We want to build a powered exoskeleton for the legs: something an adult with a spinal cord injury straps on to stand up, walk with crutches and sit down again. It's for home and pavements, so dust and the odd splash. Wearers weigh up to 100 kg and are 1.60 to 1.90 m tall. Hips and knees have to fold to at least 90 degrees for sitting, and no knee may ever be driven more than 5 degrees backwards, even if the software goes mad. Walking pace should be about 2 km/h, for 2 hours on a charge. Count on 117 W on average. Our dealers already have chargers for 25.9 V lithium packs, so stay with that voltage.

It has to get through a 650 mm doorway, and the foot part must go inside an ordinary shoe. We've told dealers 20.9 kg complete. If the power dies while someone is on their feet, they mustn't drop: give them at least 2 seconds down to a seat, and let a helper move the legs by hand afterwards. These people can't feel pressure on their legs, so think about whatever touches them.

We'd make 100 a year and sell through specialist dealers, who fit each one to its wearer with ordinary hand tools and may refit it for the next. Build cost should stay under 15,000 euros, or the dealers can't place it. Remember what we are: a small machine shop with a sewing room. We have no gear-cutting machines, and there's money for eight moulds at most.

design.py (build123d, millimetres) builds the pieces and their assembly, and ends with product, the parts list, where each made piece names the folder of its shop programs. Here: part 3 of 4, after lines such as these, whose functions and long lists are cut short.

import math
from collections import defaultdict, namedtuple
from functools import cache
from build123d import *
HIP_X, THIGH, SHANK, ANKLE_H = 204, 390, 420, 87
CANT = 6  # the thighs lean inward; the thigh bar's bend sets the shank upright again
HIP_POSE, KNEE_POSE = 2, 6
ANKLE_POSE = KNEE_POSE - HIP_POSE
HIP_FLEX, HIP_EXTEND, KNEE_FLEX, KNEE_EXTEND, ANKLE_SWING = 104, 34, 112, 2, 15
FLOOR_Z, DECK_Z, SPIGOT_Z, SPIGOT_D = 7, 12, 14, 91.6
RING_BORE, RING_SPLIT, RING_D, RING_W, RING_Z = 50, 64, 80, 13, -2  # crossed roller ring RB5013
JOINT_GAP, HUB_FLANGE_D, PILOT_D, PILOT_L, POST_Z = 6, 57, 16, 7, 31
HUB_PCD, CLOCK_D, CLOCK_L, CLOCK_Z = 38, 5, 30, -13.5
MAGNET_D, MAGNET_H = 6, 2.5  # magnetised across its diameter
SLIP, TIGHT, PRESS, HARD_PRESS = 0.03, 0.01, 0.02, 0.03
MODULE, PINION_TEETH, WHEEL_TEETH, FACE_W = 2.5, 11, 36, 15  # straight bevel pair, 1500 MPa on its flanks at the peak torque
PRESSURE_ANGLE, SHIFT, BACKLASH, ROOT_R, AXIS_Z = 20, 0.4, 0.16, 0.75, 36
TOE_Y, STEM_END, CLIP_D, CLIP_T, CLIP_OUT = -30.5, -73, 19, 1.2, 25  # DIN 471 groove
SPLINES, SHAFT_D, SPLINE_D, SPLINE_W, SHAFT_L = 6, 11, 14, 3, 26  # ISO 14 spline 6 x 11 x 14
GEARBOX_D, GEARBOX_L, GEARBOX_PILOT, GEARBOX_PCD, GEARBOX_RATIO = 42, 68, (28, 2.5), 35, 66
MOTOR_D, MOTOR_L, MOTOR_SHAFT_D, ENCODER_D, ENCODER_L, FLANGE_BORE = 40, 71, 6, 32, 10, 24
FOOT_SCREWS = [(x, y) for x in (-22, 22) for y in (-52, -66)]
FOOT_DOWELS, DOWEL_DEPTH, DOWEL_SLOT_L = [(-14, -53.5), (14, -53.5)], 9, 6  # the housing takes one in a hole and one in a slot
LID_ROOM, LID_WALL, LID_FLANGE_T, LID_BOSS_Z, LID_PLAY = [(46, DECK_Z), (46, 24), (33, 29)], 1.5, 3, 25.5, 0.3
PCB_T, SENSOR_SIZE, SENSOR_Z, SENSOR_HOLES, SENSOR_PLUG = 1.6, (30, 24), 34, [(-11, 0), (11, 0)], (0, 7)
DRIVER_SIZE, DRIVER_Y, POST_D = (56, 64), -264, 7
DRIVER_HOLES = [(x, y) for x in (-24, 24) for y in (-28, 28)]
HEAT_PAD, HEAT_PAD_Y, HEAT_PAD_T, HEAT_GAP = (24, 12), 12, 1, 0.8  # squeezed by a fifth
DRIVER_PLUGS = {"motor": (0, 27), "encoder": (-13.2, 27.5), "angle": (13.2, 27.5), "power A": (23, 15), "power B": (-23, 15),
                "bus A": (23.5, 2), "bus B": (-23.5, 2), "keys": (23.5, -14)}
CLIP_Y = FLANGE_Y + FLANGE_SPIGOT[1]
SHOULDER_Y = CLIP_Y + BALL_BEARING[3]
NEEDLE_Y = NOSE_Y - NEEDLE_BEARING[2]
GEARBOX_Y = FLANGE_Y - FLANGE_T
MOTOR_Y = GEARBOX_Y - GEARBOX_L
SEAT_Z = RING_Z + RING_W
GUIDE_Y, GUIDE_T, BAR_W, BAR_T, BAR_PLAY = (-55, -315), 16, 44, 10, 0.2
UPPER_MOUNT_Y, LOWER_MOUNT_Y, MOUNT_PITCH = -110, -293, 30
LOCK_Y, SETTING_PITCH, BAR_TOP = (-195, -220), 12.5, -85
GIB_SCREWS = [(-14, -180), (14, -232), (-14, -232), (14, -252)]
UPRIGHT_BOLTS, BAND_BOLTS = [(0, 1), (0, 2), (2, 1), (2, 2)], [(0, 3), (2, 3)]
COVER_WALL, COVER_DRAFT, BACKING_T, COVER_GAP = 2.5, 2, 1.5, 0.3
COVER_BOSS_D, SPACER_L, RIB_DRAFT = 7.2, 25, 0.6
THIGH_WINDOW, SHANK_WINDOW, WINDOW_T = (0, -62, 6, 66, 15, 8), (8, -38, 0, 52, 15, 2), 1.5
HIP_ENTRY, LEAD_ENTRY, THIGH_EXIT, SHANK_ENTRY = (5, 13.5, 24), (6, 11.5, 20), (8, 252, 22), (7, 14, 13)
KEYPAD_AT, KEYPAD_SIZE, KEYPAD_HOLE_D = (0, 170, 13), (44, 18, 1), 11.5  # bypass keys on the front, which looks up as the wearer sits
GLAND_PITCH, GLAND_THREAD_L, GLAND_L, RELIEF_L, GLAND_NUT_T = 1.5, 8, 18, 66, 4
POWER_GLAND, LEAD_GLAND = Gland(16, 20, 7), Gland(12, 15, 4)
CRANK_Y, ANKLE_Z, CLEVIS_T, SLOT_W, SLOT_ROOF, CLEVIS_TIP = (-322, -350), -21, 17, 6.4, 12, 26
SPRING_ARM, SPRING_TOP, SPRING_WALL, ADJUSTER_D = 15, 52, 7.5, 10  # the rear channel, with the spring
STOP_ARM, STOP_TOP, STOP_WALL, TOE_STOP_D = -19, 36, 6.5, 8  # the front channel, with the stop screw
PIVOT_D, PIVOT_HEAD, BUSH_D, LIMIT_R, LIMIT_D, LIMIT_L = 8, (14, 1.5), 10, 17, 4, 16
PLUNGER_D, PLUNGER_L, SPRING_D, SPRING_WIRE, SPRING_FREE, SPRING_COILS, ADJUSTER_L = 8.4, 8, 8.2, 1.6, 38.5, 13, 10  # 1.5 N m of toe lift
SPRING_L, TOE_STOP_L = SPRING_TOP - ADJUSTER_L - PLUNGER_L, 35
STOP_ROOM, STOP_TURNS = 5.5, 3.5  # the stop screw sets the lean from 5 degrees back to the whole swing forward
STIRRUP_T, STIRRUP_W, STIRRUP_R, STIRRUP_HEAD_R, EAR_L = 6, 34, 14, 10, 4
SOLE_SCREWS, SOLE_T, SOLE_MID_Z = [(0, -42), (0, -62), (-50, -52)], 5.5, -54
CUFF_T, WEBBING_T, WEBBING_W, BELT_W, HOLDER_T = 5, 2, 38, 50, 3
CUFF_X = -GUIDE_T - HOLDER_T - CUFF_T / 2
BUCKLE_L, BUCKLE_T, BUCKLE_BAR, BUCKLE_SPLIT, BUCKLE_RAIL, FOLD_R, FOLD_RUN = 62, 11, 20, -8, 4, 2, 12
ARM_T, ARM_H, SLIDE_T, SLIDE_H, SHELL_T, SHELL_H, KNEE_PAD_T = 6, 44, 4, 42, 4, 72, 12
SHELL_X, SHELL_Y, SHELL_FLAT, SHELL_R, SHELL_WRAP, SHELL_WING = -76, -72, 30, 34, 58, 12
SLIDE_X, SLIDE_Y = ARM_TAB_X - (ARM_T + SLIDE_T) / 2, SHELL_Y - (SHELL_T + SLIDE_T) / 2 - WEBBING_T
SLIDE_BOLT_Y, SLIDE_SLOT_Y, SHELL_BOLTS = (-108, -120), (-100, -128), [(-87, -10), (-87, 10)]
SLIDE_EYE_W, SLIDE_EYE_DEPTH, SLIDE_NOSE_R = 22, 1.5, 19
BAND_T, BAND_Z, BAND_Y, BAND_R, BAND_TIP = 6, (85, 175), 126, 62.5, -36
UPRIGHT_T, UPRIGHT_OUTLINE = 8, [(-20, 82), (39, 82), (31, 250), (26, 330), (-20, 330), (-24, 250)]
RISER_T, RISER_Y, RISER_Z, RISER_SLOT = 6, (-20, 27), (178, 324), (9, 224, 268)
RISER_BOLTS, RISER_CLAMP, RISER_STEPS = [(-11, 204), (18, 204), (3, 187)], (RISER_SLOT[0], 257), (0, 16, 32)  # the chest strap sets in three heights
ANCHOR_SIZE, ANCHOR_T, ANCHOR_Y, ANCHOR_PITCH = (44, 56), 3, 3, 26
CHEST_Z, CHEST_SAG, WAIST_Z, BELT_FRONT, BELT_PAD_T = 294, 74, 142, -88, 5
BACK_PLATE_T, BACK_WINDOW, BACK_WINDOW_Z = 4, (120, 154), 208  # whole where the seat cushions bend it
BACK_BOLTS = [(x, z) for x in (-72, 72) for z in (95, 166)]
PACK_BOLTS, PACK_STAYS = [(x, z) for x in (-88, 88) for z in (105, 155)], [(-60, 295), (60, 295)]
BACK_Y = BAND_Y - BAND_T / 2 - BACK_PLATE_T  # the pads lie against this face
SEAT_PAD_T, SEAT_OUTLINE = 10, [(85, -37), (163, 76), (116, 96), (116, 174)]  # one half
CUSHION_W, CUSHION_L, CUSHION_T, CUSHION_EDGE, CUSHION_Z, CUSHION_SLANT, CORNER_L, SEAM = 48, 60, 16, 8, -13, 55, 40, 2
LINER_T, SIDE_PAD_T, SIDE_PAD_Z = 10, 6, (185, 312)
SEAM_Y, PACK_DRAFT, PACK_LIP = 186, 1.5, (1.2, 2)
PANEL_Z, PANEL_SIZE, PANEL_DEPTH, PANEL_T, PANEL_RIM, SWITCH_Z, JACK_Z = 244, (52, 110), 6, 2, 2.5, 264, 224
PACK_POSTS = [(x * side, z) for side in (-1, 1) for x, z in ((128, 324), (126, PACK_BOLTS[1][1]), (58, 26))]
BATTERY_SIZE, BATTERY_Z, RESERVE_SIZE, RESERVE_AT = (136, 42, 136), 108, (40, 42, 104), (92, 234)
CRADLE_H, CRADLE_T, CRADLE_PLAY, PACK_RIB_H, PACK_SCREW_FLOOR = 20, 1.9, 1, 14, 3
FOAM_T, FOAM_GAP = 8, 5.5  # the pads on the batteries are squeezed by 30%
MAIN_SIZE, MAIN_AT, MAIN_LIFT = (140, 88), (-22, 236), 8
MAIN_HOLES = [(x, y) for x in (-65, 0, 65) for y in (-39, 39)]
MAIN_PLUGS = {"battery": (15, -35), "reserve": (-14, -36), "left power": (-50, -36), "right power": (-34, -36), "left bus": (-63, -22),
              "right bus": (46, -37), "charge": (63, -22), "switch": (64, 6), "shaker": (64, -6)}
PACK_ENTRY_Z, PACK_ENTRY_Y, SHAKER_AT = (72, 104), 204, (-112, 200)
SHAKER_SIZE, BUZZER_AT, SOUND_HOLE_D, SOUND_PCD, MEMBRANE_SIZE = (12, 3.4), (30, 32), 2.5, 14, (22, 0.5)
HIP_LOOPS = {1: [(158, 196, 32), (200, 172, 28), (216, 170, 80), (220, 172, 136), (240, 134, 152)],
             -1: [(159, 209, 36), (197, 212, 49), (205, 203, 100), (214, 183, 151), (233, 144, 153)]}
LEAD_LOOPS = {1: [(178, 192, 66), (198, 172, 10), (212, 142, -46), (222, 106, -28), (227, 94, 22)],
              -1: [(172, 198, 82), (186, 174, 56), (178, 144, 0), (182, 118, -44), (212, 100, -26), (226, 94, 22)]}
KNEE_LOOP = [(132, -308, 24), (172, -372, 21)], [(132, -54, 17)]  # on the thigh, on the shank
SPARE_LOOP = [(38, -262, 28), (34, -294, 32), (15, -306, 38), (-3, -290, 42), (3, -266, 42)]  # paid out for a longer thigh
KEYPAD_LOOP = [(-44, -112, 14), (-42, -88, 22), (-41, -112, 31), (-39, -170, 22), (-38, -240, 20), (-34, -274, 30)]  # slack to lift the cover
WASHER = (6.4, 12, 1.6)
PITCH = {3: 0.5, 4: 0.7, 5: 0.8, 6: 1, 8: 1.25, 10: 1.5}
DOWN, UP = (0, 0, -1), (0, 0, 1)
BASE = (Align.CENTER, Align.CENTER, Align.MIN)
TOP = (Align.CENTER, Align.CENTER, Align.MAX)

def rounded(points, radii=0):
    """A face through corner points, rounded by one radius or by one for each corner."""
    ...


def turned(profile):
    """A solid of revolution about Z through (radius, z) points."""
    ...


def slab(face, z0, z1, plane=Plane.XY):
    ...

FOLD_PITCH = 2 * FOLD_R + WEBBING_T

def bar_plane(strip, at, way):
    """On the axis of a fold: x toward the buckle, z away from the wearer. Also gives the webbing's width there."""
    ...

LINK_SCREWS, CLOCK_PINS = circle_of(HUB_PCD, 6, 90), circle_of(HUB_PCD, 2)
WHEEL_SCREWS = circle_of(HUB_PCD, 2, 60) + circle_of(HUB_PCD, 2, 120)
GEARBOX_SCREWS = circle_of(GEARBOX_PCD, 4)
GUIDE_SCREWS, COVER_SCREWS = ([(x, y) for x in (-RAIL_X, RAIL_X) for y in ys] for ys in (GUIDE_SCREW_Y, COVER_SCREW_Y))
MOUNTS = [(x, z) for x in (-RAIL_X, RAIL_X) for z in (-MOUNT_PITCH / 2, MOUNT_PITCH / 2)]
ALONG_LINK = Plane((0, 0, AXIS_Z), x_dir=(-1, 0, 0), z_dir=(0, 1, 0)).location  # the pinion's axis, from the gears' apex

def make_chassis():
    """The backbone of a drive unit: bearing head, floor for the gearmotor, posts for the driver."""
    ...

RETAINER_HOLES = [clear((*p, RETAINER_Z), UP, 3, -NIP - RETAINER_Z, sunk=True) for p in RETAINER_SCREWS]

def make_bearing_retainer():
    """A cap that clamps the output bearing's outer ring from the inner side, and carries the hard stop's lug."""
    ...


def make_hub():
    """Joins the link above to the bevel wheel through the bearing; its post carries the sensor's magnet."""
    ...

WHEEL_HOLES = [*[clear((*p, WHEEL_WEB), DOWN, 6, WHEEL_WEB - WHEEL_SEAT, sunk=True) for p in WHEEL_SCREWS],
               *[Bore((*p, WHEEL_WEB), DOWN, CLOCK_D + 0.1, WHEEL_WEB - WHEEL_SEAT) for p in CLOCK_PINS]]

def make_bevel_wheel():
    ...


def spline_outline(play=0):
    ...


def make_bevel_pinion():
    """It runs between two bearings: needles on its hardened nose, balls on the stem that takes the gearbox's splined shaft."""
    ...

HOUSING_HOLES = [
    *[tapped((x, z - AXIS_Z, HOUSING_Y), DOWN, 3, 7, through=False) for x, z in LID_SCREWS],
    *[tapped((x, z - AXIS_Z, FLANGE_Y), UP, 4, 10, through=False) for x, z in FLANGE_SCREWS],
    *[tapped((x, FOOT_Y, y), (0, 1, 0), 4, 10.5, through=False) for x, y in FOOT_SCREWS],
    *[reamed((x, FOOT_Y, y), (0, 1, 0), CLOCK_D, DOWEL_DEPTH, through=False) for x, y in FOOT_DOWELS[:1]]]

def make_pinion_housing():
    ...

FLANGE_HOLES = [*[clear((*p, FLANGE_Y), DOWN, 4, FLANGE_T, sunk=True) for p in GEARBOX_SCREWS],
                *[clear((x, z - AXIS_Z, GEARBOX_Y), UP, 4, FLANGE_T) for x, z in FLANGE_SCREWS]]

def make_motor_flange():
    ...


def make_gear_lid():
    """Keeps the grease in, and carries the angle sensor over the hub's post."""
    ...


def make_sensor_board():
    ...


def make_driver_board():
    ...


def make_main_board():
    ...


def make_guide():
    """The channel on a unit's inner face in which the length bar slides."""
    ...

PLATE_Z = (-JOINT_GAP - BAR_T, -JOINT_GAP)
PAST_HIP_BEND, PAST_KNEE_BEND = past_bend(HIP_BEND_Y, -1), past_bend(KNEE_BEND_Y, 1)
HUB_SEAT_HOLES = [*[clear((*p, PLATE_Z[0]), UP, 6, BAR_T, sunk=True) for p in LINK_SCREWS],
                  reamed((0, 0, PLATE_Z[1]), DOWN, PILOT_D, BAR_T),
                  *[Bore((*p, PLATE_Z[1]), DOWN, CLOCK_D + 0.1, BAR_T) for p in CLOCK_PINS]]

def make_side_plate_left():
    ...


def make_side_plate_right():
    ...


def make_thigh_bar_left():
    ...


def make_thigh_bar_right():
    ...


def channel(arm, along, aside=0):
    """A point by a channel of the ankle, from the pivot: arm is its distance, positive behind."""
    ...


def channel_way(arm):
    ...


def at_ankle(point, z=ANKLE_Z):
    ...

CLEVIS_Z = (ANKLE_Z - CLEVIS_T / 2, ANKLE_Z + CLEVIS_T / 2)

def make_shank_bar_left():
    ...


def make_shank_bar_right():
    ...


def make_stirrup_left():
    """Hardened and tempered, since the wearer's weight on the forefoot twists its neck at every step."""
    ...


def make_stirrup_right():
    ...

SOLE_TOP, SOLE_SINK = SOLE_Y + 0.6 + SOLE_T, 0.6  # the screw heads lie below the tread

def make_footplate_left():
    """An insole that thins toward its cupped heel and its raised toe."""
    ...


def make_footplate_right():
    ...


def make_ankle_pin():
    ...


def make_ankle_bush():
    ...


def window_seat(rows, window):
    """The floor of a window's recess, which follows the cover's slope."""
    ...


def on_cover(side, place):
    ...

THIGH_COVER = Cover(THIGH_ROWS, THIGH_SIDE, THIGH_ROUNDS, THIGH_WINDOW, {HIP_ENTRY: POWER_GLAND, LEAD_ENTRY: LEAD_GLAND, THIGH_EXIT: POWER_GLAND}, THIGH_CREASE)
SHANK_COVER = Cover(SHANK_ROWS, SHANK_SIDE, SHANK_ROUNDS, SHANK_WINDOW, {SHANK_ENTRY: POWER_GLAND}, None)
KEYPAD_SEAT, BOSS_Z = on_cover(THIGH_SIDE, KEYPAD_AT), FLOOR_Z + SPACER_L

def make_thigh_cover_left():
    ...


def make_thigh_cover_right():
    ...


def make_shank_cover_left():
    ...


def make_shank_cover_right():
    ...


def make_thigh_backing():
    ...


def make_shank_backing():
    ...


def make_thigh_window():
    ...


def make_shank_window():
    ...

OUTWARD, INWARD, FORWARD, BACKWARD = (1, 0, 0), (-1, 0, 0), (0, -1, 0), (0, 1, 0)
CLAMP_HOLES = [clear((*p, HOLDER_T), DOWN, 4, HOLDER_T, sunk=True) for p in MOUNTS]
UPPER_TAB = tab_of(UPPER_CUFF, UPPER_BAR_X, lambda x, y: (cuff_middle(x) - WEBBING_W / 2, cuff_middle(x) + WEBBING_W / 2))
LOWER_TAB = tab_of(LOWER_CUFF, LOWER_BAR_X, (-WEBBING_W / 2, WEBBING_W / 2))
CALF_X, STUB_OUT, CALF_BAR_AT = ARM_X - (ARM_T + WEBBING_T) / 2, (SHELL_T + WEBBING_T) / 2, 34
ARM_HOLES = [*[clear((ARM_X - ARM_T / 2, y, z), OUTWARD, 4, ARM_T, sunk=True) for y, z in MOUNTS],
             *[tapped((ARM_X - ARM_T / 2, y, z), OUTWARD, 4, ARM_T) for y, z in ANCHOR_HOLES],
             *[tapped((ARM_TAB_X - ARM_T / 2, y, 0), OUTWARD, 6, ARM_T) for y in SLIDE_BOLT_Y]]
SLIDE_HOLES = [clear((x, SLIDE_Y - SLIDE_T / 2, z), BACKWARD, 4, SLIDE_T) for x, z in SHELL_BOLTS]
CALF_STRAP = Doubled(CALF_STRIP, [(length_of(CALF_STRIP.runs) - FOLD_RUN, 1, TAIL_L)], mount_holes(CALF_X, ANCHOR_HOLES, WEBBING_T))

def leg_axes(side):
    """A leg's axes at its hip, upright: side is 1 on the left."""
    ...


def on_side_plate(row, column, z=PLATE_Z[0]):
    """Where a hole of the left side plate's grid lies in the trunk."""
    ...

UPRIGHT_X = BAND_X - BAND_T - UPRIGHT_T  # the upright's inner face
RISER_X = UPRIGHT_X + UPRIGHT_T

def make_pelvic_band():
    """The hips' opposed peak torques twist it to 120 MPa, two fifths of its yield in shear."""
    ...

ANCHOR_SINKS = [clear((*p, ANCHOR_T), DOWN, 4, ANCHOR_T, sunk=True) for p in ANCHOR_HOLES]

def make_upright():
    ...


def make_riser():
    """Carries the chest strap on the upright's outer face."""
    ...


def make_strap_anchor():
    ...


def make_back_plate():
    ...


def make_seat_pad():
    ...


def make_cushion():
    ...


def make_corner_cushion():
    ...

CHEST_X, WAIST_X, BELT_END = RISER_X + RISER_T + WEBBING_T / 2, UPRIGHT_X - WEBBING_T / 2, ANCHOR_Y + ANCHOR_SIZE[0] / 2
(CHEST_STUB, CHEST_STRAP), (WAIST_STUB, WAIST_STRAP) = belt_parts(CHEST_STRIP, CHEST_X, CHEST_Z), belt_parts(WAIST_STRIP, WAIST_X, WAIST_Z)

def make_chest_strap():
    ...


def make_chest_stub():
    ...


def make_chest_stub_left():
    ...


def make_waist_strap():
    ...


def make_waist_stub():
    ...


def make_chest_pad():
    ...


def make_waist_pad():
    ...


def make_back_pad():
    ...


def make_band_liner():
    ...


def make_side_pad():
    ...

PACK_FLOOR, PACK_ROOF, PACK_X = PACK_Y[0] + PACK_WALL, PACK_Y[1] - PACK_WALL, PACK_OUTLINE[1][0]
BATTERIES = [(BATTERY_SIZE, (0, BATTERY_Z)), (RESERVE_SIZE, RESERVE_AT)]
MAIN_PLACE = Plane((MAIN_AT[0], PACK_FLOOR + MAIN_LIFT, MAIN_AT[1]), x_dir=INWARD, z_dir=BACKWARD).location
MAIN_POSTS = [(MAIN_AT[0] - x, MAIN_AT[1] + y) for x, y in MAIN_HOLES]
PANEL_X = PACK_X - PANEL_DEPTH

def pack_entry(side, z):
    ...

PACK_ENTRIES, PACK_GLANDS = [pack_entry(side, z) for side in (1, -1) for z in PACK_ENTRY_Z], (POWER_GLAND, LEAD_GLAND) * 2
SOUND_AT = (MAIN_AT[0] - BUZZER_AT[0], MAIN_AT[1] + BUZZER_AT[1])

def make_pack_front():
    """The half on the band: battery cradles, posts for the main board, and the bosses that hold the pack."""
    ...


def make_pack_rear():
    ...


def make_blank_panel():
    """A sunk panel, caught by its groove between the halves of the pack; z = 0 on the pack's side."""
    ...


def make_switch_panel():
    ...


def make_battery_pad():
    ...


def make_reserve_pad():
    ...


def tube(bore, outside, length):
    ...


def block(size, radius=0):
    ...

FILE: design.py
def make_circlip():
    with BuildPart() as clip:
        add(tube(CLIP_D, CLIP_OUT - 1, CLIP_T))
        Box(CLIP_OUT, 2, 3 * CLIP_T, align=(Align.MIN, Align.CENTER, Align.CENTER), mode=Mode.SUBTRACT)
    return clip.part


def gland(size, relief=GLAND_L - 12):
    """A cable gland; relief is the length of its ribbed cap or bend protector."""
    bore, thread, body = size.cable / 2 + 0.1, size.thread / 2, size.across / 2 - 1
    fins = [(r - 2.4 * z / relief, 12 + z + dz) for z in range(0, relief, 6) for r, dz in ((6.8, 0), (6.8, 4), (6.2, 4), (6.2, 6))]
    with BuildPart() as part:
        add(turned([(bore, -GLAND_THREAD_L), (thread, -GLAND_THREAD_L), (thread, 0), (body, 0), (body, 12), *fins, (bore, fins[-1][1])]))
        add(nut(2 * bore, size.across, 3.5))
    return part.part


def nut(d, across, high):
    with BuildPart() as part:
        with BuildSketch():
            RegularPolygon(across / 2, 6, major_radius=False)
            Circle(d / 2, mode=Mode.SUBTRACT)
        extrude(amount=high)
    return part.part


def make_spacer():
    with BuildPart() as spacer:
        add(nut(3, 5.5, SPACER_L))
        with Locations((0, 0, 9)):
            Cylinder(1.5, SPACER_L - 3, align=BASE)
    return spacer.part


def make_gearbox_case():
    """Drawn from its mounting face at z = 0, with the shaft along +z."""
    with BuildPart() as case:
        pilot, step, bore = GEARBOX_PILOT[0] / 2 - SLIP / 2, GEARBOX_PILOT[1], SPLINE_D / 2 + SLIP
        add(turned([(bore, step), (pilot, step), (pilot, 0), (GEARBOX_D / 2, 0), (GEARBOX_D / 2, -GEARBOX_L), (5, -GEARBOX_L),
                    (5, 6 - GEARBOX_L), (17, 6 - GEARBOX_L), (17, -14), (bore, -14)]))
        with Locations(*GEARBOX_SCREWS):
            Cylinder(2, 11, align=TOP, mode=Mode.SUBTRACT)
    return case.part


def make_gearbox_output():
    with BuildPart() as output:
        r, neck = SPLINE_D / 2, GEARBOX_PILOT[1] + 1
        add(turned([(0, neck), (r, neck), (r, -14.1), (16.5, -14.1), (16.5, 6.1 - GEARBOX_L),
                    (MOTOR_SHAFT_D / 2 + 0.5, 6.1 - GEARBOX_L), (MOTOR_SHAFT_D / 2 + 0.5, 18 - GEARBOX_L), (0, 18 - GEARBOX_L)]))
        extrude(spline_outline(SLIP), SHAFT_L)
    return output.part


def make_motor_stator():
    with BuildPart() as stator:
        bore = MOTOR_SHAFT_D / 2 + SLIP
        add(turned([(bore, 0), (MOTOR_D / 2, 0), (MOTOR_D / 2, -MOTOR_L), (bore, -MOTOR_L), (bore, 10 - MOTOR_L), (16, 10 - MOTOR_L), (16, -6), (bore, -6)]))
    return stator.part


def make_motor_rotor():
    with BuildPart() as rotor:
        r = MOTOR_SHAFT_D / 2
        add(turned([(0, 17), (r, 17), (r, -6.1), (15.5, -6.1), (15.5, 10.1 - MOTOR_L), (r, 10.1 - MOTOR_L), (r, -MOTOR_L - 6), (0, -MOTOR_L - 6)]))
    return rotor.part


def make_encoder():
    with BuildPart() as encoder:
        Cylinder(ENCODER_D / 2, ENCODER_L, align=TOP)
        Cylinder(MOTOR_SHAFT_D / 2 + 0.5, 7, align=TOP, mode=Mode.SUBTRACT)
    return encoder.part


# A side-release buckle is drawn shut: X from plug to socket, Z away from the wearer. It stands on two rails, and the webbing lies between them.
def buckle_half(width, start, end):
    with BuildPart() as part:
        add(Pos((start + end) / 2, 0) * block((end - start, width + 2 * BUCKLE_RAIL, BUCKLE_T), 3))
        chamfer(part.edges().group_by(Axis.Z)[-1], 1)
        Box(2 * BUCKLE_L, width + 0.6, WEBBING_T, align=BASE, mode=Mode.SUBTRACT)
    return part.part


def buckle_socket(width):
    with BuildPart() as part:
        add(buckle_half(width, BUCKLE_SPLIT, BUCKLE_L / 2))
        with Locations((BUCKLE_SPLIT, 0, 3.5)):
            Box(26, width + 1, 6, align=(Align.MIN, Align.CENTER, Align.MIN), mode=Mode.SUBTRACT)
        with BuildSketch():
            with GridLocations(0, width + 8, 1, 2), Locations((10, 0)):
                RectangleRounded(16, 16, 4)
            with Locations((BUCKLE_L / 2 - 6, 0)):
                Rectangle(3, width)
        extrude(amount=BUCKLE_T, mode=Mode.SUBTRACT)
        with BuildSketch(Plane.XY.offset(BUCKLE_T)), Locations((6, 0)):
            RectangleRounded(20, width - 18, 4)
        extrude(amount=-0.6, mode=Mode.SUBTRACT)
    return part.part


def buckle_plug(width):
    """Two sprung prongs catch in the socket's windows. The webbing runs round its bar, and the lip pinches the tail as the strap pulls."""
    half = width / 2
    with BuildPart() as part:
        add(buckle_half(width, -BUCKLE_L / 2, BUCKLE_SPLIT))
        with Locations((-BUCKLE_L / 2, 0, 0)):
            Box(5, width + 0.6, FOLD_PITCH + WEBBING_T, align=(Align.MIN, Align.CENTER, Align.MIN), mode=Mode.SUBTRACT)
        with Locations((5 - BUCKLE_L / 2, 0, 0)):
            Box(13, width + 0.6, BUCKLE_T, align=(Align.MIN, Align.CENTER, Align.MIN), mode=Mode.SUBTRACT)
        with Locations((-BUCKLE_BAR, 0, FOLD_R + WEBBING_T)):
            Cylinder(FOLD_R, width + 2, rotation=(90, 0, 0))
        prong = [(BUCKLE_SPLIT, half - 3), (16, half - 3), (16, half - 1), (9, half + 3), (2.1, half + 3), (2.1, half), (BUCKLE_SPLIT, half)]
        add([slab(rounded([(x, side * y) for x, y in prong]), 3.7, 9.3) for side in (-1, 1)])
    return part.part


def make_keypad():
    with BuildPart() as keypad:
        add(block(KEYPAD_SIZE, 3))
        with Locations(*[(x, 0, KEYPAD_SIZE[2]) for x in (-13, 0, 13)]):
            Cylinder(4.5, 0.5, align=BASE)
    return keypad.part


def make_switch():
    with BuildPart() as switch:
        Box(19, 12.7, 11, align=TOP)
        Box(7.8, 4.8, 17.1, align=TOP)
        Box(21, 15, 2, align=BASE)
        add(slab(rounded([(-8.3, 2), (8.3, 2), (8.3, 5), (-8.3, 2.6)]), -5, 5, Plane.XZ))
    return switch.part


def make_jack():
    with BuildPart() as jack:
        add(turned([(2.8, 2), (5, 2), (5, 0), (4, 0), (4, -8), (3.25, -8), (3.25, -13), (0, -13), (0, -7), (2.8, -7)]))
    return jack.part


# ================================================================ putting it together
PLACES, COPIES, BODIES = defaultdict(list), {}, defaultdict(list)
JOINS, JOINTS, COUPLES, STOPS, DRIVES, FOLLOWERS, SPRINGS, CABLES = [], [], [], [], [], [], [], []
SIDES, FLIPPED = {1: "left", -1: "right"}, Rot(180, 0, 0)
RATIO = GEARBOX_RATIO * WHEEL_TEETH / PINION_TEETH
WEARER, FOREFOOT, SEAT_PUSH = 981, 110, 830  # the rated weight, its reach ahead of the ankle, and both hips' peak torque over 0.3 m
MOTOR_TORQUE, MOTOR_RPM, TORQUE_PER_AMP, PEAK_AMPS, EFFICIENCY = 0.177, 6940, 0.0302, 23, 0.84


def spot(frame, point=(0, 0, 0)):
    return [round(v, 3) for v in (frame * Pos(*point)).position]


def way(frame, direction=UP):
    return [round(v, 6) for v in (frame * Pos(*direction)).position - frame.position]


def handed(point, side):
    return side * point[0], *point[1:]


def handed_plane(plane, side):
    return Plane(handed(tuple(plane.origin), side), handed(tuple(plane.x_dir), side), handed(tuple(plane.z_dir), side)).location


def into(frame, holes, lift=0, side=1):
    """The places of screws in holes, with their heads lifted off the mouth by what they clamp."""
    return [frame * Plane(handed(h.at, side), z_dir=-Vector(handed(h.way, side))).location * Pos(0, 0, lift) for h in holes]


def put(piece, place, body):
    PLACES[piece].append(place)
    name = f"{piece}-{len(PLACES[piece])}"
    COPIES[name] = place
    BODIES[body].append(name)
    return name


def bring(steps, names, direction, travel):
    steps.append({"put": names, "from": direction, "travel": travel})


def fit(steps, piece, places, body, direction=UP, travel=40, join=None):
    """Puts copies in, from a direction in their own axes; join is (copy, kind)."""
    places = places if isinstance(places, list) else [places]
    names = [put(piece, place, body) for place in places]
    bring(steps, names, way(places[0], direction), travel)
    if join:
        JOINS.extend([name, *join] for name in names)
    return names[0]


def fit_group(steps, name, group, direction, travel):
    steps.append({"group": name, "steps": group})
    bring(steps, [f"@{name}"], direction, travel)


def fit_bearing(steps, piece, place, fixed, turning, direction):
    rings = [put(f"{piece} outer ring", place, fixed), put(f"{piece} inner ring", place, turning)]
    bring(steps, rings, way(place, direction), 30)
    return rings


def hinge(name, on, moves, frame, axis, **more):
    JOINTS.append({"name": name, "type": "hinge", "on": on, "moves": moves, "at": spot(frame), "axis": way(frame, axis), **more})


def cable(d, *points, finish="black rubber", aside=Vector()):
    """Points are (body, frame, place) or, where the cable is held, (body, frame, place, heading)."""
    through = []
    for k, (body, frame, place, *heading) in enumerate(points):
        before, after = (Vector(spot(*points[min(max(i, 0), len(points) - 1)][1:3])) for i in (k - 1, k + 1))
        ahead = way(frame, heading[0]) if heading else [round(v, 4) for v in (after - before).normalized()]
        through.append([body, spot(Pos(aside) * frame, place), ahead])
    CABLES.append({"d": d, "finish": finish, "through": through})


def twin_lead(d, apart, *points):
    """A red and a black wire side by side; apart is the step from one to the other."""
    for finish, half in (("red rubber", 0.5), ("black rubber", -0.5)):
        cable(d, *points, finish=finish, aside=Vector(apart) * half)


def leg_frames(side, trunk):
    hip = trunk * leg_axes(side) * Rot(CANT, 0, 0)
    thigh = hip * Rot(0, 0, -side * HIP_POSE)
    knee = thigh * Pos(0, -THIGH, JOINT_GAP) * PAST_KNEE_BEND.inverse()
    shank = knee * Rot(0, 0, side * KNEE_POSE)
    return hip, thigh, knee, shank, shank * Pos(0, -SHANK, ANKLE_Z) * Rot(0, 0, -side * ANKLE_POSE)


HIP_Z = -spot(leg_frames(1, Location())[-1], (0, -ANKLE_H, 0))[2]
TRUNK = Pos(0, 0, HIP_Z)
Unit = namedtuple("Unit", "steps retainer board")


def pinion_cartridge(joint, axis, spin, link):
    """Pinion, bearings and gearmotor, built on the bench; returns its steps and the pinion's copy, which others meet."""
    turning, rotor_body, motor, steps = f"{joint} pinion", f"{joint} rotor", [], []
    shaft, face, tail = axis * Rot(0, 0, spin), Pos(0, 0, GEARBOX_Y), Pos(0, 0, MOTOR_Y)
    output, rotor = put("Gearbox output", shaft * face, turning), put("Motor rotor", axis * tail, rotor_body)
    stator = put("Motor stator", axis * tail, link)
    bring(motor, [put("Gearbox", axis * face, link), output, stator, rotor, put("Motor encoder", axis * tail * Pos(0, 0, -MOTOR_L), link)], way(axis), 10)
    fit(motor, "Motor flange", axis, link)
    fit(motor, "Gearbox screw", into(axis, FLANGE_HOLES[:4]), link)
    housing = fit(steps, "Pinion housing", axis, link)
    fit(steps, "Needle bearing", axis * Pos(0, 0, NEEDLE_Y), link, travel=30, join=(housing, "press"))
    stem = []
    pinion = fit(stem, "Bevel pinion", shaft, turning)
    fit(stem, "Pinion shim", shaft * Pos(0, 0, SHOULDER_Y), turning, DOWN, 25)
    _, inner = fit_bearing(stem, "Ball bearing", axis * Pos(0, 0, CLIP_Y), link, turning, DOWN)
    JOINS.append([pinion, inner, "press"])
    fit(stem, "Circlip", shaft * Pos(0, 0, CLIP_Y - CLIP_T), turning, DOWN, 20, (pinion, "snap"))
    fit_group(steps, f"{joint} stem", stem, way(axis, DOWN), 60)
    fit_group(steps, f"{joint} gearmotor", motor, way(axis, DOWN), 40)
    fit(steps, "Flange screw", into(axis, FLANGE_HOLES[4:]), link, travel=20)
    hinge(turning, link, turning, axis * face, UP)
    hinge(rotor_body, link, rotor_body, axis * tail, UP)
    COUPLES.append({"follows": rotor_body, "drive": turning, "ratio": GEARBOX_RATIO, "between": [rotor, output], "unit": True})
    DRIVES.append({"joint": joint, "by": [stator, rotor], "rated": round(MOTOR_TORQUE * RATIO * EFFICIENCY), "speed": round(MOTOR_RPM * 6 / RATIO),
                   "peak": int(TORQUE_PER_AMP * PEAK_AMPS * RATIO * EFFICIENCY), "brake": False})
    return steps, pinion

def drive_unit(joint, hub_frame, frame, turn, pose, limits, above, link):
    """One of the four drives. turn is the way that flexion turns it about its own Z."""
    steps, axis = [], frame * ALONG_LINK
    chassis = fit(steps, "Chassis", frame, link)
    fit(steps, "Housing dowel", [frame * Pos(*p, 1) for p in FOOT_DOWELS], link, join=(chassis, "press"))
    _, inner = fit_bearing(steps, "Output bearing", frame * Pos(0, 0, RING_Z), link, above, DOWN)
    retainer = fit(steps, "Bearing retainer", frame, link, DOWN)
    fit(steps, "Retainer screw", into(frame, RETAINER_HOLES), link)
    hub = fit(steps, "Hub", hub_frame, above, DOWN, 50, (inner, "press"))
    fit(steps, "Clocking pin", [hub_frame * Pos(*p, CLOCK_Z) for p in CLOCK_PINS], above, join=(hub, "press"))
    fit(steps, "Magnet", hub_frame * Pos(0, 0, POST_Z - MAGNET_H), above, join=(hub, "glue"))
    fit(steps, "Wheel shim", hub_frame * Pos(0, 0, SEAT_Z), above)
    wheel = fit(steps, "Bevel wheel", hub_frame * Pos(0, 0, AXIS_Z), above)
    fit(steps, "Wheel screw", into(hub_frame * Pos(0, 0, AXIS_Z), WHEEL_HOLES[:len(WHEEL_SCREWS)]), above)
    ratio = turn * WHEEL_TEETH / PINION_TEETH
    hinge(joint, above, link, frame, (0, 0, turn), range=[-limits[1] - pose, limits[0] - pose])
    cartridge, pinion = pinion_cartridge(joint, axis, ratio * pose - 90 - 180 / PINION_TEETH, link)
    COUPLES.append({"follows": f"{joint} pinion", "drive": joint, "ratio": ratio, "between": [pinion, wheel]})
    fit_group(steps, f"{joint} cartridge", cartridge, way(frame), 70)
    fit(steps, "Housing screw", [frame * Pos(*p) * FLIPPED for p in FOOT_SCREWS], link)
    fit(steps, "Gear lid", frame, link, travel=60)
    fit(steps, "Lid screw", into(axis, HOUSING_HOLES[:2], LID_FLANGE_T), link, travel=15)
    fit(steps, "Sensor board", frame * Pos(0, 0, SENSOR_Z), link)
    fit(steps, "Sensor screw", [frame * Pos(*p, SENSOR_Z + PCB_T) for p in SENSOR_HOLES], link)
    fit(steps, "Guide", frame, link, DOWN)
    fit(steps, "Guide screw", [frame * Pos(*p, FLOOR_Z) for p in GUIDE_SCREWS], link)
    fit(steps, "Heat pad", frame * Pos(0, DRIVER_Y + HEAT_PAD_Y, DECK_Z - HEAT_GAP), link, join=(chassis, "glue"))
    board = frame * Pos(0, DRIVER_Y, DECK_Z)
    fit(steps, "Driver board", board, link)
    fit(steps, "Board screw", [board * Pos(*p, PCB_T) for p in DRIVER_HOLES], link)
    return Unit(steps, retainer, board)


def lock_bar(steps, frame, link):
    """Two screws through the chosen holes clamp the bar to the chassis, and four gib screws take up its play in the guide."""
    fit(steps, "Length screw", [frame * Pos(0, y, -BAR_T) * FLIPPED for y in LOCK_Y], link)
    fit(steps, "Gib screw", [frame * Pos(*p, -GUIDE_T) * FLIPPED for p in GIB_SCREWS], link)


def hard_stops(joint, unit, plate, limits, pose):
    """The retainer's lug meets the ends of the plate's groove."""
    STOPS.extend({"joint": joint, "at": at - pose, "between": [unit.retainer, plate]} for at in (limits[0], -limits[1]))


def fit_gland(steps, size, place, body, piece=None):
    gland, lock_nut = ("Cable gland", "Gland nut") if size is POWER_GLAND else ("Lead gland", "Lead nut")
    fit(steps, piece or gland, place, body)
    fit(steps, lock_nut, place * Pos(0, 0, -COVER_WALL) * FLIPPED, body, travel=7)


def either_way(place, thick, side):
    """A flat piece serves the right leg turned over."""
    return place if side > 0 else place * Pos(0, 0, thick) * Rot(0, 180, 0)


def close_unit(steps, kind, cover, side, frame, link):
    group, planes = [], [frame * handed_plane(on_cover(cover.side, entry), side) for entry in cover.entries]
    shell = fit(group, f"{kind} cover {SIDES[side]}", frame, link)
    fit(group, "Small insert", [frame * Pos(*p, BOSS_Z) * FLIPPED for p in COVER_SCREWS], link, travel=20, join=(shell, "press"))
    fit(group, "Cover spacer", [frame * Pos(*p, FLOOR_Z) for p in COVER_SCREWS], link, DOWN)
    seat = frame * handed_plane(window_seat(cover.rows, cover.window), side)
    fit(group, f"{kind} window", seat if side > 0 else seat * Pos(0, 0, WINDOW_T) * FLIPPED, link, (0, 0, side), join=(shell, "glue"))
    for (entry, size), place in zip(cover.entries.items(), planes):
        fit_gland(group, size, place, link, "Hip cable gland" if entry == HIP_ENTRY else None)
    if kind == "Thigh":
        fit(group, "Bypass keypad", frame * handed_plane(KEYPAD_SEAT, side), link, join=(shell, "glue"))
    fit(group, f"{kind} backing", either_way(frame, BACKING_T, side), link, (0, 0, -side), join=(shell, "glue"))
    fit_group(steps, f"{link} cover", group, way(frame), 90)
    fit(steps, "Cover screw", [frame * Pos(*p, -GUIDE_T) * FLIPPED for p in COVER_SCREWS], link)
    return planes


def ankle(side, shank, foot):
    """The shank bar with its sprung stirrup and footplate."""
    name, steps, sole = SIDES[side], [], []
    link, body, plunger_body, setting = f"{name} shank", f"{name} foot", f"{name} plunger", f"{name} toe stop"
    stirrup = fit(sole, f"Stirrup {name}", foot, body)
    fit(sole, "Ankle bush", foot * Pos(0, 0, -STIRRUP_T / 2), body, DOWN, 15, (stirrup, "press"))
    bar = fit(steps, f"Shank bar {name}", shank, link)
    fit_group(steps, f"{name} stirrup", sole, way(shank, (0, -1, 0)), 50)
    fit(steps, "Ankle pin", shank * Pos(0, -SHANK, CLEVIS_Z[0]), link, DOWN, 25)
    fit(steps, "Ankle screw", shank * Pos(0, -SHANK, CLEVIS_Z[1]), link)
    limit = fit(steps, "Limit pin", shank * Pos(0, -SHANK - LIMIT_R, ANKLE_Z - LIMIT_L / 2), link, join=(bar, "press"))
    rear, front = (shank * Plane(handed(at_ankle(channel(arm, 0)), side), z_dir=handed(channel_way(arm), side)).location for arm in (SPRING_ARM, STOP_ARM))
    plunger = fit(steps, "Plunger", rear, plunger_body, travel=60)
    spring = fit(steps, "Ankle spring", rear * Pos(0, 0, PLUNGER_L), link, travel=50)
    fit(steps, "Spring adjuster", rear * Pos(0, 0, SPRING_TOP), link, travel=15)
    fit(steps, "Toe stop", front * Pos(0, 0, TOE_STOP_L), setting, travel=40)
    steps.append({"put": [put(f"Footplate {name}", foot, body)], "path": [way(foot, (0, 3, 0)), way(foot, (0, 0, -110))]})
    fit(steps, "Sole screw", [foot * Plane((side * x, SOLE_TOP - SOLE_SINK, z), z_dir=(0, 1, 0)).location for x, z in SOLE_SCREWS], body, travel=20)
    swing = [-ANKLE_SWING - ANKLE_POSE, ANKLE_SWING - ANKLE_POSE]
    # The toe stop is set to standing, and a locking patch keeps it there; backed out, it gives the whole swing.
    JOINTS.append({"name": setting, "type": "screw", "on": link, "moves": setting, "at": spot(front), "axis": way(front),
                   "pitch": PITCH[TOE_STOP_D], "range": [0, 360 * STOP_TURNS]})
    hinge(f"{name} ankle", link, body, foot, (0, 0, -side), range=swing, holds_by=[plunger, stirrup],
          after={f"{name} hip": 30, f"{name} knee": 60, setting: 360 * STOP_TURNS})
    JOINTS.append({"name": plunger_body, "type": "slide", "on": link, "moves": plunger_body, "at": spot(rear), "axis": way(rear), "range": [-3.5, 5.5]})
    FOLLOWERS.append({"joint": plunger_body, "between": [plunger, stirrup], "toward": -1})
    SPRINGS.append({"copy": spring, "from": [link, spot(rear, (0, 0, PLUNGER_L + SPRING_L))], "to": [plunger_body, spot(rear, (0, 0, PLUNGER_L))]})
    STOPS.extend({"joint": f"{name} ankle", "at": at, "between": [stirrup, limit]} for at in swing)
    return steps


def standing(frame, side, y):
    """Axes for cuffs, as on the left leg: x outward, y backward, z up. On the right they lie upside down."""
    return frame * Plane((0, y, 0), x_dir=UP, z_dir=(0, side, 0)).location


def fit_buckles(steps, kind, place, webbing, link, mirror=1):
    """A buckle at each fold of a strap; gives the sockets and the plugs."""
    halves = []
    for at, way_on, _ in webbing.folds:
        seat = place * handed_plane(bar_plane(webbing.strip, at, way_on)[0], mirror) * Pos(BUCKLE_BAR, 0, -FOLD_R - WEBBING_T)
        halves.append([put(f"{kind} {half}", seat, link) for half in ("buckle", "plug")])
        bring(steps, halves[-1], way(seat), 20)
    return zip(*halves)


def thread_in(steps, piece, place, link, plugs=()):
    """Webbing is wound round a plug's bar and drawn tight."""
    strap = put(piece, place, link)
    steps.append({"put": [strap], "in_place": "threaded"})
    JOINS.extend([strap, plug, "tie"] for plug in plugs)
    return strap


def fit_anchor(steps, place, link, padded):
    """Clamps a strap's end; on the wearer's side it lies under foam."""
    anchor = fit(steps, "Strap anchor", place, link, travel=15)
    fit(steps, "Anchor screw", into(place, ANCHOR_SINKS), link, travel=20)
    if padded:
        fit(steps, "Anchor pad", place * Pos(0, 0, ANCHOR_T), link, travel=15, join=(anchor, "glue"))


def inward_face(frame, x):
    return frame * Plane((x, 0, 0), x_dir=BACKWARD, z_dir=INWARD).location


def thigh_cuffs(steps, side, thigh):
    link = f"{SIDES[side]} thigh"
    for level, y, webbing in (("Upper", UPPER_MOUNT_Y, UPPER_TAB), ("Lower", LOWER_MOUNT_Y, LOWER_TAB)):
        frame, group = standing(thigh, side, y), []
        fit(steps, f"{level} cuff holder", thigh * Pos(0, y, -GUIDE_T) * FLIPPED, link, travel=20)
        hand, place, mirror = (f" {SIDES[side]}", frame * Rot(0, 90 - 90 * side, 0), side) if level == "Upper" else ("", frame, 1)
        cuff = fit(group, f"{level} cuff{hand}", place, link)
        (socket,), _ = fit_buckles(group, "Cuff", place, webbing, link, mirror)
        JOINS.extend([other, cuff, "sew"] for other in (socket, thread_in(group, f"{level} tab{hand}", place, link)))
        fit_group(steps, f"{link} {level.lower()} cuff", group, way(thigh, (-side, 0, 0)), 180)
        seat = inward_face(frame, CUFF_X - CUFF_T / 2)
        clamp = fit(steps, "Cuff clamp", seat, link, travel=15)
        fit(steps, "Cuff screw", into(seat, CLAMP_HOLES), link, travel=25)
        fit(steps, "Cuff liner", seat * Pos(0, 0, HOLDER_T), link, travel=15, join=(clamp, "glue"))


def knee_bracket(steps, side, shank):
    link, frame = f"{SIDES[side]} shank", standing(shank, side, UPPER_MOUNT_Y)
    fit(steps, "Knee arm", frame, link, INWARD, 20)
    fit(steps, "Arm screw", into(frame, ARM_HOLES[:len(MOUNTS)]), link, travel=25)
    group = []
    shell = fit(group, "Knee shell", frame, link)
    stub = fit(group, "Calf stub", frame, link, FORWARD)
    fit(group, "Knee slide", frame, link, FORWARD)
    fit(group, "Shell screw", into(frame, SLIDE_HOLES), link, travel=15)
    fit(group, "Knee pad", frame * Pos(SHELL_X, 0, 0) * Rot(0, 90 - 90 * side, 0) * Pos(-SHELL_X, 0, 0), link, BACKWARD, join=(shell, "glue"))
    fit_group(steps, f"{link} pad", group, way(shank, (0, 1, 0)), 100)
    eye = inward_face(frame, SLIDE_X - SLIDE_T / 2 + SLIDE_EYE_DEPTH)
    fit(steps, "Slide screw", [eye * Pos(y, 0, 0) for y in SLIDE_BOLT_Y], link, travel=15)
    (socket,), plugs = fit_buckles(steps, "Belt", frame, CALF_STRAP, link)
    JOINS.append([socket, stub, "sew"])
    thread_in(steps, "Calf strap", frame, link, plugs)
    fit_anchor(steps, inward_face(frame, CALF_X - WEBBING_T / 2), link, True)


def wire_unit(link, side, frame, board):
    """The short leads inside a unit: motor, encoder and angle sensor."""
    plug = lambda name: (link, board, (*DRIVER_PLUGS[name], PCB_T + 3), DOWN)
    over = lambda name, high: (link, board, (*DRIVER_PLUGS[name], high))
    tail = MOTOR_Y - MOTOR_L
    twin_lead(2.4, way(frame, (5, 0, 0)), (link, frame, (0, tail, AXIS_Z + 17.5), (0, -1, 0)), (link, frame, (0, tail - 11, AXIS_Z + 17.5), (0, -1, 0)),
              over("motor", 28), plug("motor"))
    cable(2, (link, frame, (-10, tail - ENCODER_L, AXIS_Z), (0, -1, 0)), over("encoder", 13), plug("encoder"), finish="grey rubber")
    beside_motor = [(8, 2, 48), (27, -22, 38), (30.5, -45, 28), (30.5, -82, 26), (20, -120, 15), (18, -145, 14), (18, -214, 16), (12, -231, 22)]
    sensor = [(link, frame, (*SENSOR_PLUG, SENSOR_Z + PCB_T + 3), UP), *[(link, frame, handed(p, -side)) for p in beside_motor], over("angle", 14), plug("angle")]
    twin_lead(1.2, way(frame, (-4, 0, 0)), *sensor)
    cable(1.2, *sensor, finish="grey rubber")


def through_gland(body, place, length, outward):
    ends = [(body, place, (0, 0, -GLAND_THREAD_L), (0, 0, outward)), (body, place, (0, 0, length), (0, 0, outward))]
    return ends[::outward]


def wire_leg(side, frames, boards, entries):
    """The power cables come with their plugs, which pass the wall holes before the split glands close round them; the thin leads' crimped
    contacts are clicked into their plugs after threading. With a gland slackened its cable slides, and the cover lifts far enough to unplug."""
    name, (thigh, shank), (hip_in, lead_in, knee_out, knee_in) = SIDES[side], frames, entries
    upper, lower, (rear, front) = f"{name} thigh", f"{name} shank", "AB"[::side]
    inside = lambda link, frame, *points: [(link, frame, handed(p, side)) for p in points]
    at_plug = lambda link, board, plug, high: [(link, board, (*DRIVER_PLUGS[plug], high)), (link, board, (*DRIVER_PLUGS[plug], PCB_T + 3), DOWN)]
    leave = lambda points: [(*p[:3], UP) if len(p) > 3 else p for p in reversed(points)]
    trunk = lambda *points: [("pelvis", TRUNK, handed(p, side)) for p in points]
    power, lead = (TRUNK * pack_entry(side, z).location for z in PACK_ENTRY_Z)
    main = lambda plug, high: [("pelvis", TRUNK * MAIN_PLACE, (*MAIN_PLUGS[plug], z), UP) for z in (PCB_T + 3, high)]
    cable(POWER_GLAND.cable, *main(f"{name} power", 28), *trunk((48, 208, 190), (76, 210, 160), (78, 206, 108)), *through_gland("pelvis", power, GLAND_L, 1),
          *trunk(*HIP_LOOPS[side]), *through_gland(upper, hip_in, RELIEF_L + 12, -1),
          *inside(upper, thigh, (24, 39, 30.5), (21, 20, 37), (26, -8, 37.5), (33, -36, 33), (35, -85, 26), (35.5, -145, 26), (34.3, -220, 26)),
          *at_plug(upper, boards[0], f"power {rear}", 18))
    cable(LEAD_GLAND.cable, *main(f"{name} bus", 30), *trunk((62, 190, 194), (82, 192, 175), (100, 196, 136)), *through_gland("pelvis", lead, GLAND_L, 1),
          *trunk(*LEAD_LOOPS[side]), *through_gland(upper, lead_in, GLAND_L, -1),
          *inside(upper, thigh, (41, 30, 25), (42, 16, 30), (43, -5, 30), (42, -48, 22), (39, -100, 18), (36, -145, 18), (34, -220, 18), (33, -248, 22)),
          *at_plug(upper, boards[0], f"bus {rear}", 14))
    knee_cable = [*inside(upper, thigh, (-6, -256, 42), (14, -260, 36)), *through_gland(upper, knee_out, GLAND_L, 1),
                  *inside(upper, thigh, *KNEE_LOOP[0]), *inside(lower, shank, *KNEE_LOOP[1]), *through_gland(lower, knee_in, GLAND_L, -1),
                  *inside(lower, shank, (37, -150, 14), (36, -185, 20), (36, -220, 27), *SPARE_LOOP)]
    for d, plug in ((POWER_GLAND.cable, "power"), (2, "bus")):  # the bus cores run inside the knee cable's sheath
        cable(d, *leave(at_plug(upper, boards[0], f"{plug} {front}", 14)), *knee_cable, *at_plug(lower, boards[1], f"{plug} {rear}", 18))
    keys = thigh * handed_plane(KEYPAD_SEAT, side)
    cable(2, (upper, keys, (0, 0, 0), DOWN), (upper, keys, (0, 0, -5), DOWN), *inside(upper, thigh, *KEYPAD_LOOP), *at_plug(upper, boards[0], "keys", 16), finish="grey rubber")
    wire_unit(upper, side, thigh, boards[0])
    wire_unit(lower, side, shank, boards[1])


def leg(steps, side, side_plate):
    name = SIDES[side]
    hip, thigh, knee, shank, foot = leg_frames(side, TRUNK)
    upper, lower, hip_limits, knee_limits = f"{name} thigh", f"{name} shank", (HIP_FLEX, HIP_EXTEND), (KNEE_FLEX, KNEE_EXTEND)
    top = drive_unit(f"{name} hip", hip, thigh, -side, HIP_POSE, hip_limits, "pelvis", upper)
    bottom = drive_unit(f"{name} knee", knee, shank, side, KNEE_POSE, knee_limits, upper, lower)
    bar = put(f"Thigh bar {name}", knee, upper)
    bring(top.steps, [bar], way(thigh, (0, -1, 0)), 240)
    lock_bar(top.steps, thigh, upper)
    fit_group(bottom.steps, f"{name} ankle", ankle(side, shank, foot), way(shank, (0, -1, 0)), 240)
    lock_bar(bottom.steps, shank, lower)
    hard_stops(f"{name} hip", top, side_plate, hip_limits, HIP_POSE)
    hard_stops(f"{name} knee", bottom, bar, knee_limits, KNEE_POSE)
    for unit, frame, link, above in ((top, hip, upper, "pelvis"), (bottom, knee, lower, upper)):
        fit_group(steps, f"{link} unit", unit.steps, way(frame), 150)
        fit(steps, "Hub screw", into(frame, HUB_SEAT_HOLES[:6]), above)
    entries = close_unit(steps, "Thigh", THIGH_COVER, side, thigh, upper)
    entries += close_unit(steps, "Shank", SHANK_COVER, side, shank, lower)
    wire_leg(side, (thigh, shank), (top.board, bottom.board), entries)
    return thigh, shank


def facing(x, y, z, normal):
    return TRUNK * Plane((x, y, z), x_dir=BACKWARD if normal[0] else (-normal[1], 0, 0), z_dir=normal).location


def pelvic_frame(steps):
    fit(steps, "Pelvic band", TRUNK, "pelvis")
    plates = {}
    for side, name in SIDES.items():
        hip = leg_frames(side, TRUNK)[0]
        plates[side] = fit(steps, f"Side plate {name}", hip, "pelvis")
        bolts = lambda holes: [facing(*handed(on_side_plate(*hole, PLATE_Z[1]), side), (side, 0, 0)) for hole in holes]
        fit(steps, "Washer", bolts(BAND_BOLTS), "pelvis")
        fit(steps, "Band screw", [seat * Pos(0, 0, WASHER[2]) for seat in bolts(BAND_BOLTS)], "pelvis")
        upright, riser = (facing(side * x - (side < 0) * thick, 0, 0, OUTWARD) for x, thick in ((UPRIGHT_X, UPRIGHT_T), (RISER_X, RISER_T)))
        fit(steps, "Upright", upright, "pelvis", (0, 0, -side))
        fit(steps, "Washer", bolts(UPRIGHT_BOLTS), "pelvis")
        fit(steps, "Upright screw", [seat * Pos(0, 0, WASHER[2]) for seat in bolts(UPRIGHT_BOLTS)], "pelvis")
        fit(steps, "Riser", riser, "pelvis", (0, 0, side))
        fit(steps, "Riser screw", [facing(side * (RISER_X + RISER_T), *p, (side, 0, 0)) for p in RISER_BOLTS], "pelvis")
        fit(steps, "Riser clamp screw", facing(side * (RISER_X + RISER_T), *RISER_CLAMP, (side, 0, 0)), "pelvis")
    return plates


def waist_pack(steps):
    group, lid = [], []
    front = fit(group, "Pack front", TRUNK, "pelvis")
    inserts = lambda piece, points, y, normal: fit(group, piece, [facing(x, y, z, normal) for x, z in points], "pelvis", travel=20, join=(front, "press"))
    inserts("Large insert", PACK_BOLTS, BAND_Y + BAND_T / 2, FORWARD)
    inserts("Large insert", PACK_STAYS, BAND_Y - BAND_T / 2, FORWARD)
    inserts("Large insert", PACK_POSTS, SEAM_Y, BACKWARD)
    inserts("Small insert", MAIN_POSTS, PACK_FLOOR + MAIN_LIFT, BACKWARD)
    fit(group, "Main board", TRUNK * MAIN_PLACE, "pelvis", travel=60)
    fit(group, "Board screw", [TRUNK * MAIN_PLACE * Pos(*p, PCB_T) for p in MAIN_HOLES], "pelvis")
    fit(group, "Vibrator", facing(SHAKER_AT[0], PACK_FLOOR, SHAKER_AT[1], BACKWARD), "pelvis", travel=60, join=(front, "glue"))
    rear = fit(lid, "Pack rear", TRUNK, "pelvis")
    fit(lid, "Sound membrane", facing(SOUND_AT[0], PACK_ROOF, SOUND_AT[1], FORWARD), "pelvis", travel=60, join=(rear, "glue"))
    for piece, pad, (size, (x, z)) in zip(("Main battery", "Reserve battery"), ("Battery pad", "Reserve pad"), BATTERIES):
        fit(group, piece, facing(x, PACK_FLOOR, z, BACKWARD), "pelvis", travel=60)
        fit(lid, pad, facing(x, PACK_FLOOR + size[1] + FOAM_GAP, z, FORWARD), "pelvis", travel=60, join=(rear, "glue"))
    for entry, size in zip(PACK_ENTRIES, PACK_GLANDS):
        fit_gland(lid, size, TRUNK * entry.location, "pelvis")
    panel, upright = [], lambda side: TRUNK * Plane((side * PACK_X, SEAM_Y, PANEL_Z), x_dir=(0, side, 0), z_dir=(side, 0, 0)).location
    switch_panel = fit(panel, "Switch panel", upright(-1), "pelvis")
    fit(panel, "Main switch", facing(-PANEL_X, SEAM_Y, SWITCH_Z, INWARD) * Rot(0, 0, 90), "pelvis", join=(switch_panel, "snap"))
    fit(panel, "Charging socket", facing(-PANEL_X, SEAM_Y, JACK_Z, INWARD), "pelvis")
    fit(panel, "Socket nut", facing(PANEL_T - PANEL_X, SEAM_Y, JACK_Z, OUTWARD), "pelvis")
    fit_group(group, "panel", panel, list(BACKWARD), 70)
    fit(group, "Blank panel", upright(1), "pelvis", OUTWARD, 70)
    fit_group(group, "pack lid", lid, list(BACKWARD), 90)
    fit(group, "Pack screw", [facing(x, SEAM_Y + PACK_SCREW_FLOOR, z, BACKWARD) for x, z in PACK_POSTS], "pelvis", travel=60)
    plate = fit(steps, "Back plate", facing(0, BACK_Y + BACK_PLATE_T, 0, FORWARD), "pelvis")
    fit(steps, "Back screw", [facing(x, BACK_Y, z, FORWARD) for x, z in BACK_BOLTS], "pelvis")
    fit_group(steps, "pack", group, list(BACKWARD), 60)
    fit(steps, "Pack bolt", [facing(x, BACK_Y, z, FORWARD) for x, z in PACK_BOLTS], "pelvis")
    fit(steps, "Stay screw", [facing(x, BACK_Y, z, FORWARD) for x, z in PACK_STAYS], "pelvis")
    pack = lambda *points: [("pelvis", TRUNK, p) for p in points]
    plug = lambda name: [("pelvis", TRUNK * MAIN_PLACE, (*MAIN_PLUGS[name], z), DOWN) for z in (18, PCB_T + 3)]
    top, reserve = BATTERY_Z + BATTERY_SIZE[2] / 2, PACK_FLOOR + RESERVE_SIZE[1]
    twin_lead(3.4, (-7.2, 0, 0), *pack((-37, PACK_FLOOR + 21, top), (-37, PACK_FLOOR + 30, top + 10)), *plug("battery"))
    twin_lead(2.4, (-5, 0, 0), *pack((RESERVE_AT[0] - 12, reserve, 194), (60, reserve + 16, 192), (12, reserve + 10, 198)), *plug("reserve"))
    twin_lead(1.6, (0, 0, -7), *pack((17.1 - PANEL_X, SEAM_Y, SWITCH_Z), (-100, SEAM_Y - 2, SWITCH_Z)), *plug("switch"))
    twin_lead(1.8, (0, 0, -2), *pack((13 - PANEL_X, SEAM_Y, JACK_Z), (-100, SEAM_Y - 2, JACK_Z + 4)), *plug("charge"))
    twin_lead(1, (0, 0, -2), *pack((SHAKER_AT[0], PACK_FLOOR + SHAKER_SIZE[1], SHAKER_AT[1]), (-106, 166, 216), (-94, 174, 227)), *plug("shaker"))
    return plate


def trunk_padding(steps, back_plate):
    """The pads, and the two belts, whose ends are clamped under anchors."""
    for side in SIDES:
        turn = Rot(0, 90 - 90 * side, 0)
        fit(steps, "Band liner", TRUNK * Pos(0, 0, sum(BAND_Z) / 2) * turn, "pelvis", (-1, -1, 0), 30, ("Pelvic band-1", "glue"))
        fit(steps, "Side pad", TRUNK * Pos(0, 0, sum(SIDE_PAD_Z) / 2) * turn, "pelvis", INWARD, 15, (f"Upright-{1 + (side < 0)}", "glue"))
    group = []
    seat = fit(group, "Seat pad", facing(0, BACK_Y, 0, FORWARD), "pelvis")
    face = facing(0, BACK_Y - SEAT_PAD_T, CUSHION_Z, FORWARD)
    corners = [face * Pos(side * (CUSHION_L / 2 + SEAM + CORNER_L), 0, 0) for side in SIDES]
    slants = [corner * Rot(0, 0, side * CUSHION_SLANT) * Pos(side * (CORNER_L + SEAM + CUSHION_L / 2), 0, 0) for corner, side in zip(corners, SIDES)]
    fit(group, "Cushion", [face, *slants], "pelvis", join=(seat, "glue"))
    fit(group, "Corner cushion", [corner * Rot(0, 0, side * CUSHION_SLANT / 2) for corner, side in zip(corners, SIDES)], "pelvis", join=(seat, "glue"))
    fit_group(steps, "seat", group, list(FORWARD), 40)
    JOINS.append([seat, back_plate, "glue"])
    fit(steps, "Back pad", TRUNK, "pelvis", FORWARD, 40, (back_plate, "glue"))
    for name, webbing, x, z, out in (("Waist", WAIST_STRAP, WAIST_X, WAIST_Z, -1), ("Chest", CHEST_STRAP, CHEST_X, CHEST_Z, 1)):
        group = []
        pad = fit(group, f"{name} pad", TRUNK, "pelvis")
        left = ("Chest stub left", TRUNK) if name == "Chest" else ("Waist stub", TRUNK * Pos(0, 0, 2 * z) * Rot(0, 180, 0))
        stubs = [fit(group, *stub, "pelvis", FORWARD) for stub in ((f"{name} stub", TRUNK), left)]
        sockets, plugs = fit_buckles(group, "Belt", TRUNK, webbing, "pelvis")
        JOINS.extend([*pair, "sew"] for pair in (*zip(sockets, stubs), (pad, thread_in(group, f"{name} strap", TRUNK, "pelvis", plugs))))
        fit_group(steps, f"{name.lower()} belt", group, list(FORWARD), 80)
        for side in SIDES:
            fit_anchor(steps, facing(side * (x + out * WEBBING_T / 2), ANCHOR_Y, z, (side * out, 0, 0)), "pelvis", out < 0)


def assemble():
    steps = []
    plates = pelvic_frame(steps)
    legs = {side: leg(steps, side, plates[side]) for side in SIDES}
    back_plate = waist_pack(steps)
    for side, (thigh, shank) in legs.items():
        knee_bracket(steps, side, shank)
        thigh_cuffs(steps, side, thigh)
    trunk_padding(steps, back_plate)
    return steps


def copies(piece, shape):
    return [place * shape for place in PLACES[piece]]


def made(piece, material, finish, **more):
    return {piece: {"folder": piece.lower().replace(" ", "_"), "material": material, "finish": finish, **more}}


def both(piece, material, finish):
    return {**made(f"{piece} left", material, finish), **made(f"{piece} right", material, finish)}


def bought(piece, name, finish=None, **more):
    return {piece: {"bought": name, **({"finish": finish} if finish else {}), **more}}


def gland_thread(size, male):
    return [{"male": male, "d": size.thread, "pitch": GLAND_PITCH, "from": [0, 0, 0], "to": [0, 0, -GLAND_THREAD_L if male else GLAND_NUT_T]}]


def wearer_loads():
    """The wearer on one forefoot, the drives' peak on a hip and a knee, and the pads that push as they stand the wearer up."""
    foot, peak = leg_frames(1, TRUNK)[-1], DRIVES[0]["peak"]
    return [{"on": "Stirrup left-1", "newtons": WEARER, "way": list(UP), "at": spot(foot, (-FOREFOOT, -ANKLE_H, SOLE_MID_Z))},
            *[{"joint": f"left {joint}", "newton_metres": peak} for joint in ("hip", "knee")],
            {"on": "Back plate-1", "newtons": SEAT_PUSH, "way": list(BACKWARD), "at": spot(TRUNK, (0, BACK_Y, CUSHION_Z))},
            {"on": "Knee shell-1", "newtons": WEARER / 2, "way": list(FORWARD)}]


def gait(swing, stance):
    """One step: the swinging leg folds and reaches forward while the other carries the trunk over."""
    def pose(*angles):
        joints = [f"{name} {joint}" for name in (swing, stance) for joint in ("hip", "knee", "ankle")]
        return {"move": dict(zip(joints, angles)), "seconds": 0.6}
    return [pose(26, 56, 0, -2, 0, -2), pose(24, 0, -12, -14, 2, 0)]


if __name__ == "__main__":
    order = assemble()
    assembly = Compound(children=[
        *copies("Pelvic band", make_pelvic_band()),  # Pelvic band
        *copies("Side plate left", make_side_plate_left()),  # Side plate left
        *copies("Side plate right", make_side_plate_right()),  # Side plate right
        *copies("Upright", make_upright()),  # Upright
        *copies("Riser", make_riser()),  # Riser
        *copies("Strap anchor", make_strap_anchor()),  # Strap anchor
        *copies("Back plate", make_back_plate()),  # Back plate
        *copies("Pack front", make_pack_front()),  # Pack front
        *copies("Pack rear", make_pack_rear()),  # Pack rear
        *copies("Switch panel", make_switch_panel()),  # Switch panel
        *copies("Blank panel", make_blank_panel()),  # Blank panel
        *copies("Main board", make_main_board()),  # Main board
        *copies("Battery pad", make_battery_pad()),  # Battery pad
        *copies("Reserve pad", make_reserve_pad()),  # Reserve pad
        *copies("Back pad", make_back_pad()),  # Back pad
        *copies("Side pad", make_side_pad()),  # Side pad
        *copies("Seat pad", make_seat_pad()),  # Seat pad
        *copies("Cushion", make_cushion()),  # Cushion
        *copies("Corner cushion", make_corner_cushion()),  # Corner cushion
        *copies("Band liner", make_band_liner()),  # Band liner
        *copies("Chest strap", make_chest_strap()),  # Chest strap
        *copies("Chest stub", make_chest_stub()),  # Chest stub
        *copies("Chest stub left", make_chest_stub_left()),  # Chest stub left
        *copies("Chest pad", make_chest_pad()),  # Chest pad
        *copies("Waist strap", make_waist_strap()),  # Waist strap
        *copies("Waist stub", make_waist_stub()),  # Waist stub
        *copies("Waist pad", make_waist_pad()),  # Waist pad
        *copies("Chassis", make_chassis()),  # Chassis
        *copies("Bearing retainer", make_bearing_retainer()),  # Bearing retainer
        *copies("Hub", make_hub()),  # Hub
        *copies("Bevel wheel", make_bevel_wheel()),  # Bevel wheel

        *copies("Bevel pinion", make_bevel_pinion()),  # Bevel pinion
        *copies("Pinion housing", make_pinion_housing()),  # Pinion housing
        *copies("Motor flange", make_motor_flange()),  # Motor flange
        *copies("Gear lid", make_gear_lid()),  # Gear lid
        *copies("Sensor board", make_sensor_board()),  # Sensor board
        *copies("Driver board", make_driver_board()),  # Driver board
        *copies("Guide", make_guide()),  # Guide
        *copies("Thigh bar left", make_thigh_bar_left()),  # Thigh bar left
        *copies("Thigh bar right", make_thigh_bar_right()),  # Thigh bar right
        *copies("Shank bar left", make_shank_bar_left()),  # Shank bar left
        *copies("Shank bar right", make_shank_bar_right()),  # Shank bar right
        *copies("Thigh cover left", make_thigh_cover_left()),  # Thigh cover left
        *copies("Thigh cover right", make_thigh_cover_right()),  # Thigh cover right
        *copies("Shank cover left", make_shank_cover_left()),  # Shank cover left
        *copies("Shank cover right", make_shank_cover_right()),  # Shank cover right
        *copies("Thigh backing", make_thigh_backing()),  # Thigh backing
        *copies("Shank backing", make_shank_backing()),  # Shank backing
        *copies("Thigh window", make_thigh_window()),  # Thigh window
        *copies("Shank window", make_shank_window()),  # Shank window
        *copies("Stirrup left", make_stirrup_left()),  # Stirrup left
        *copies("Stirrup right", make_stirrup_right()),  # Stirrup right
        *copies("Footplate left", make_footplate_left()),  # Footplate left
        *copies("Footplate right", make_footplate_right()),  # Footplate right
        *copies("Ankle pin", make_ankle_pin()),  # Ankle pin
        *copies("Ankle bush", make_ankle_bush()),  # Ankle bush
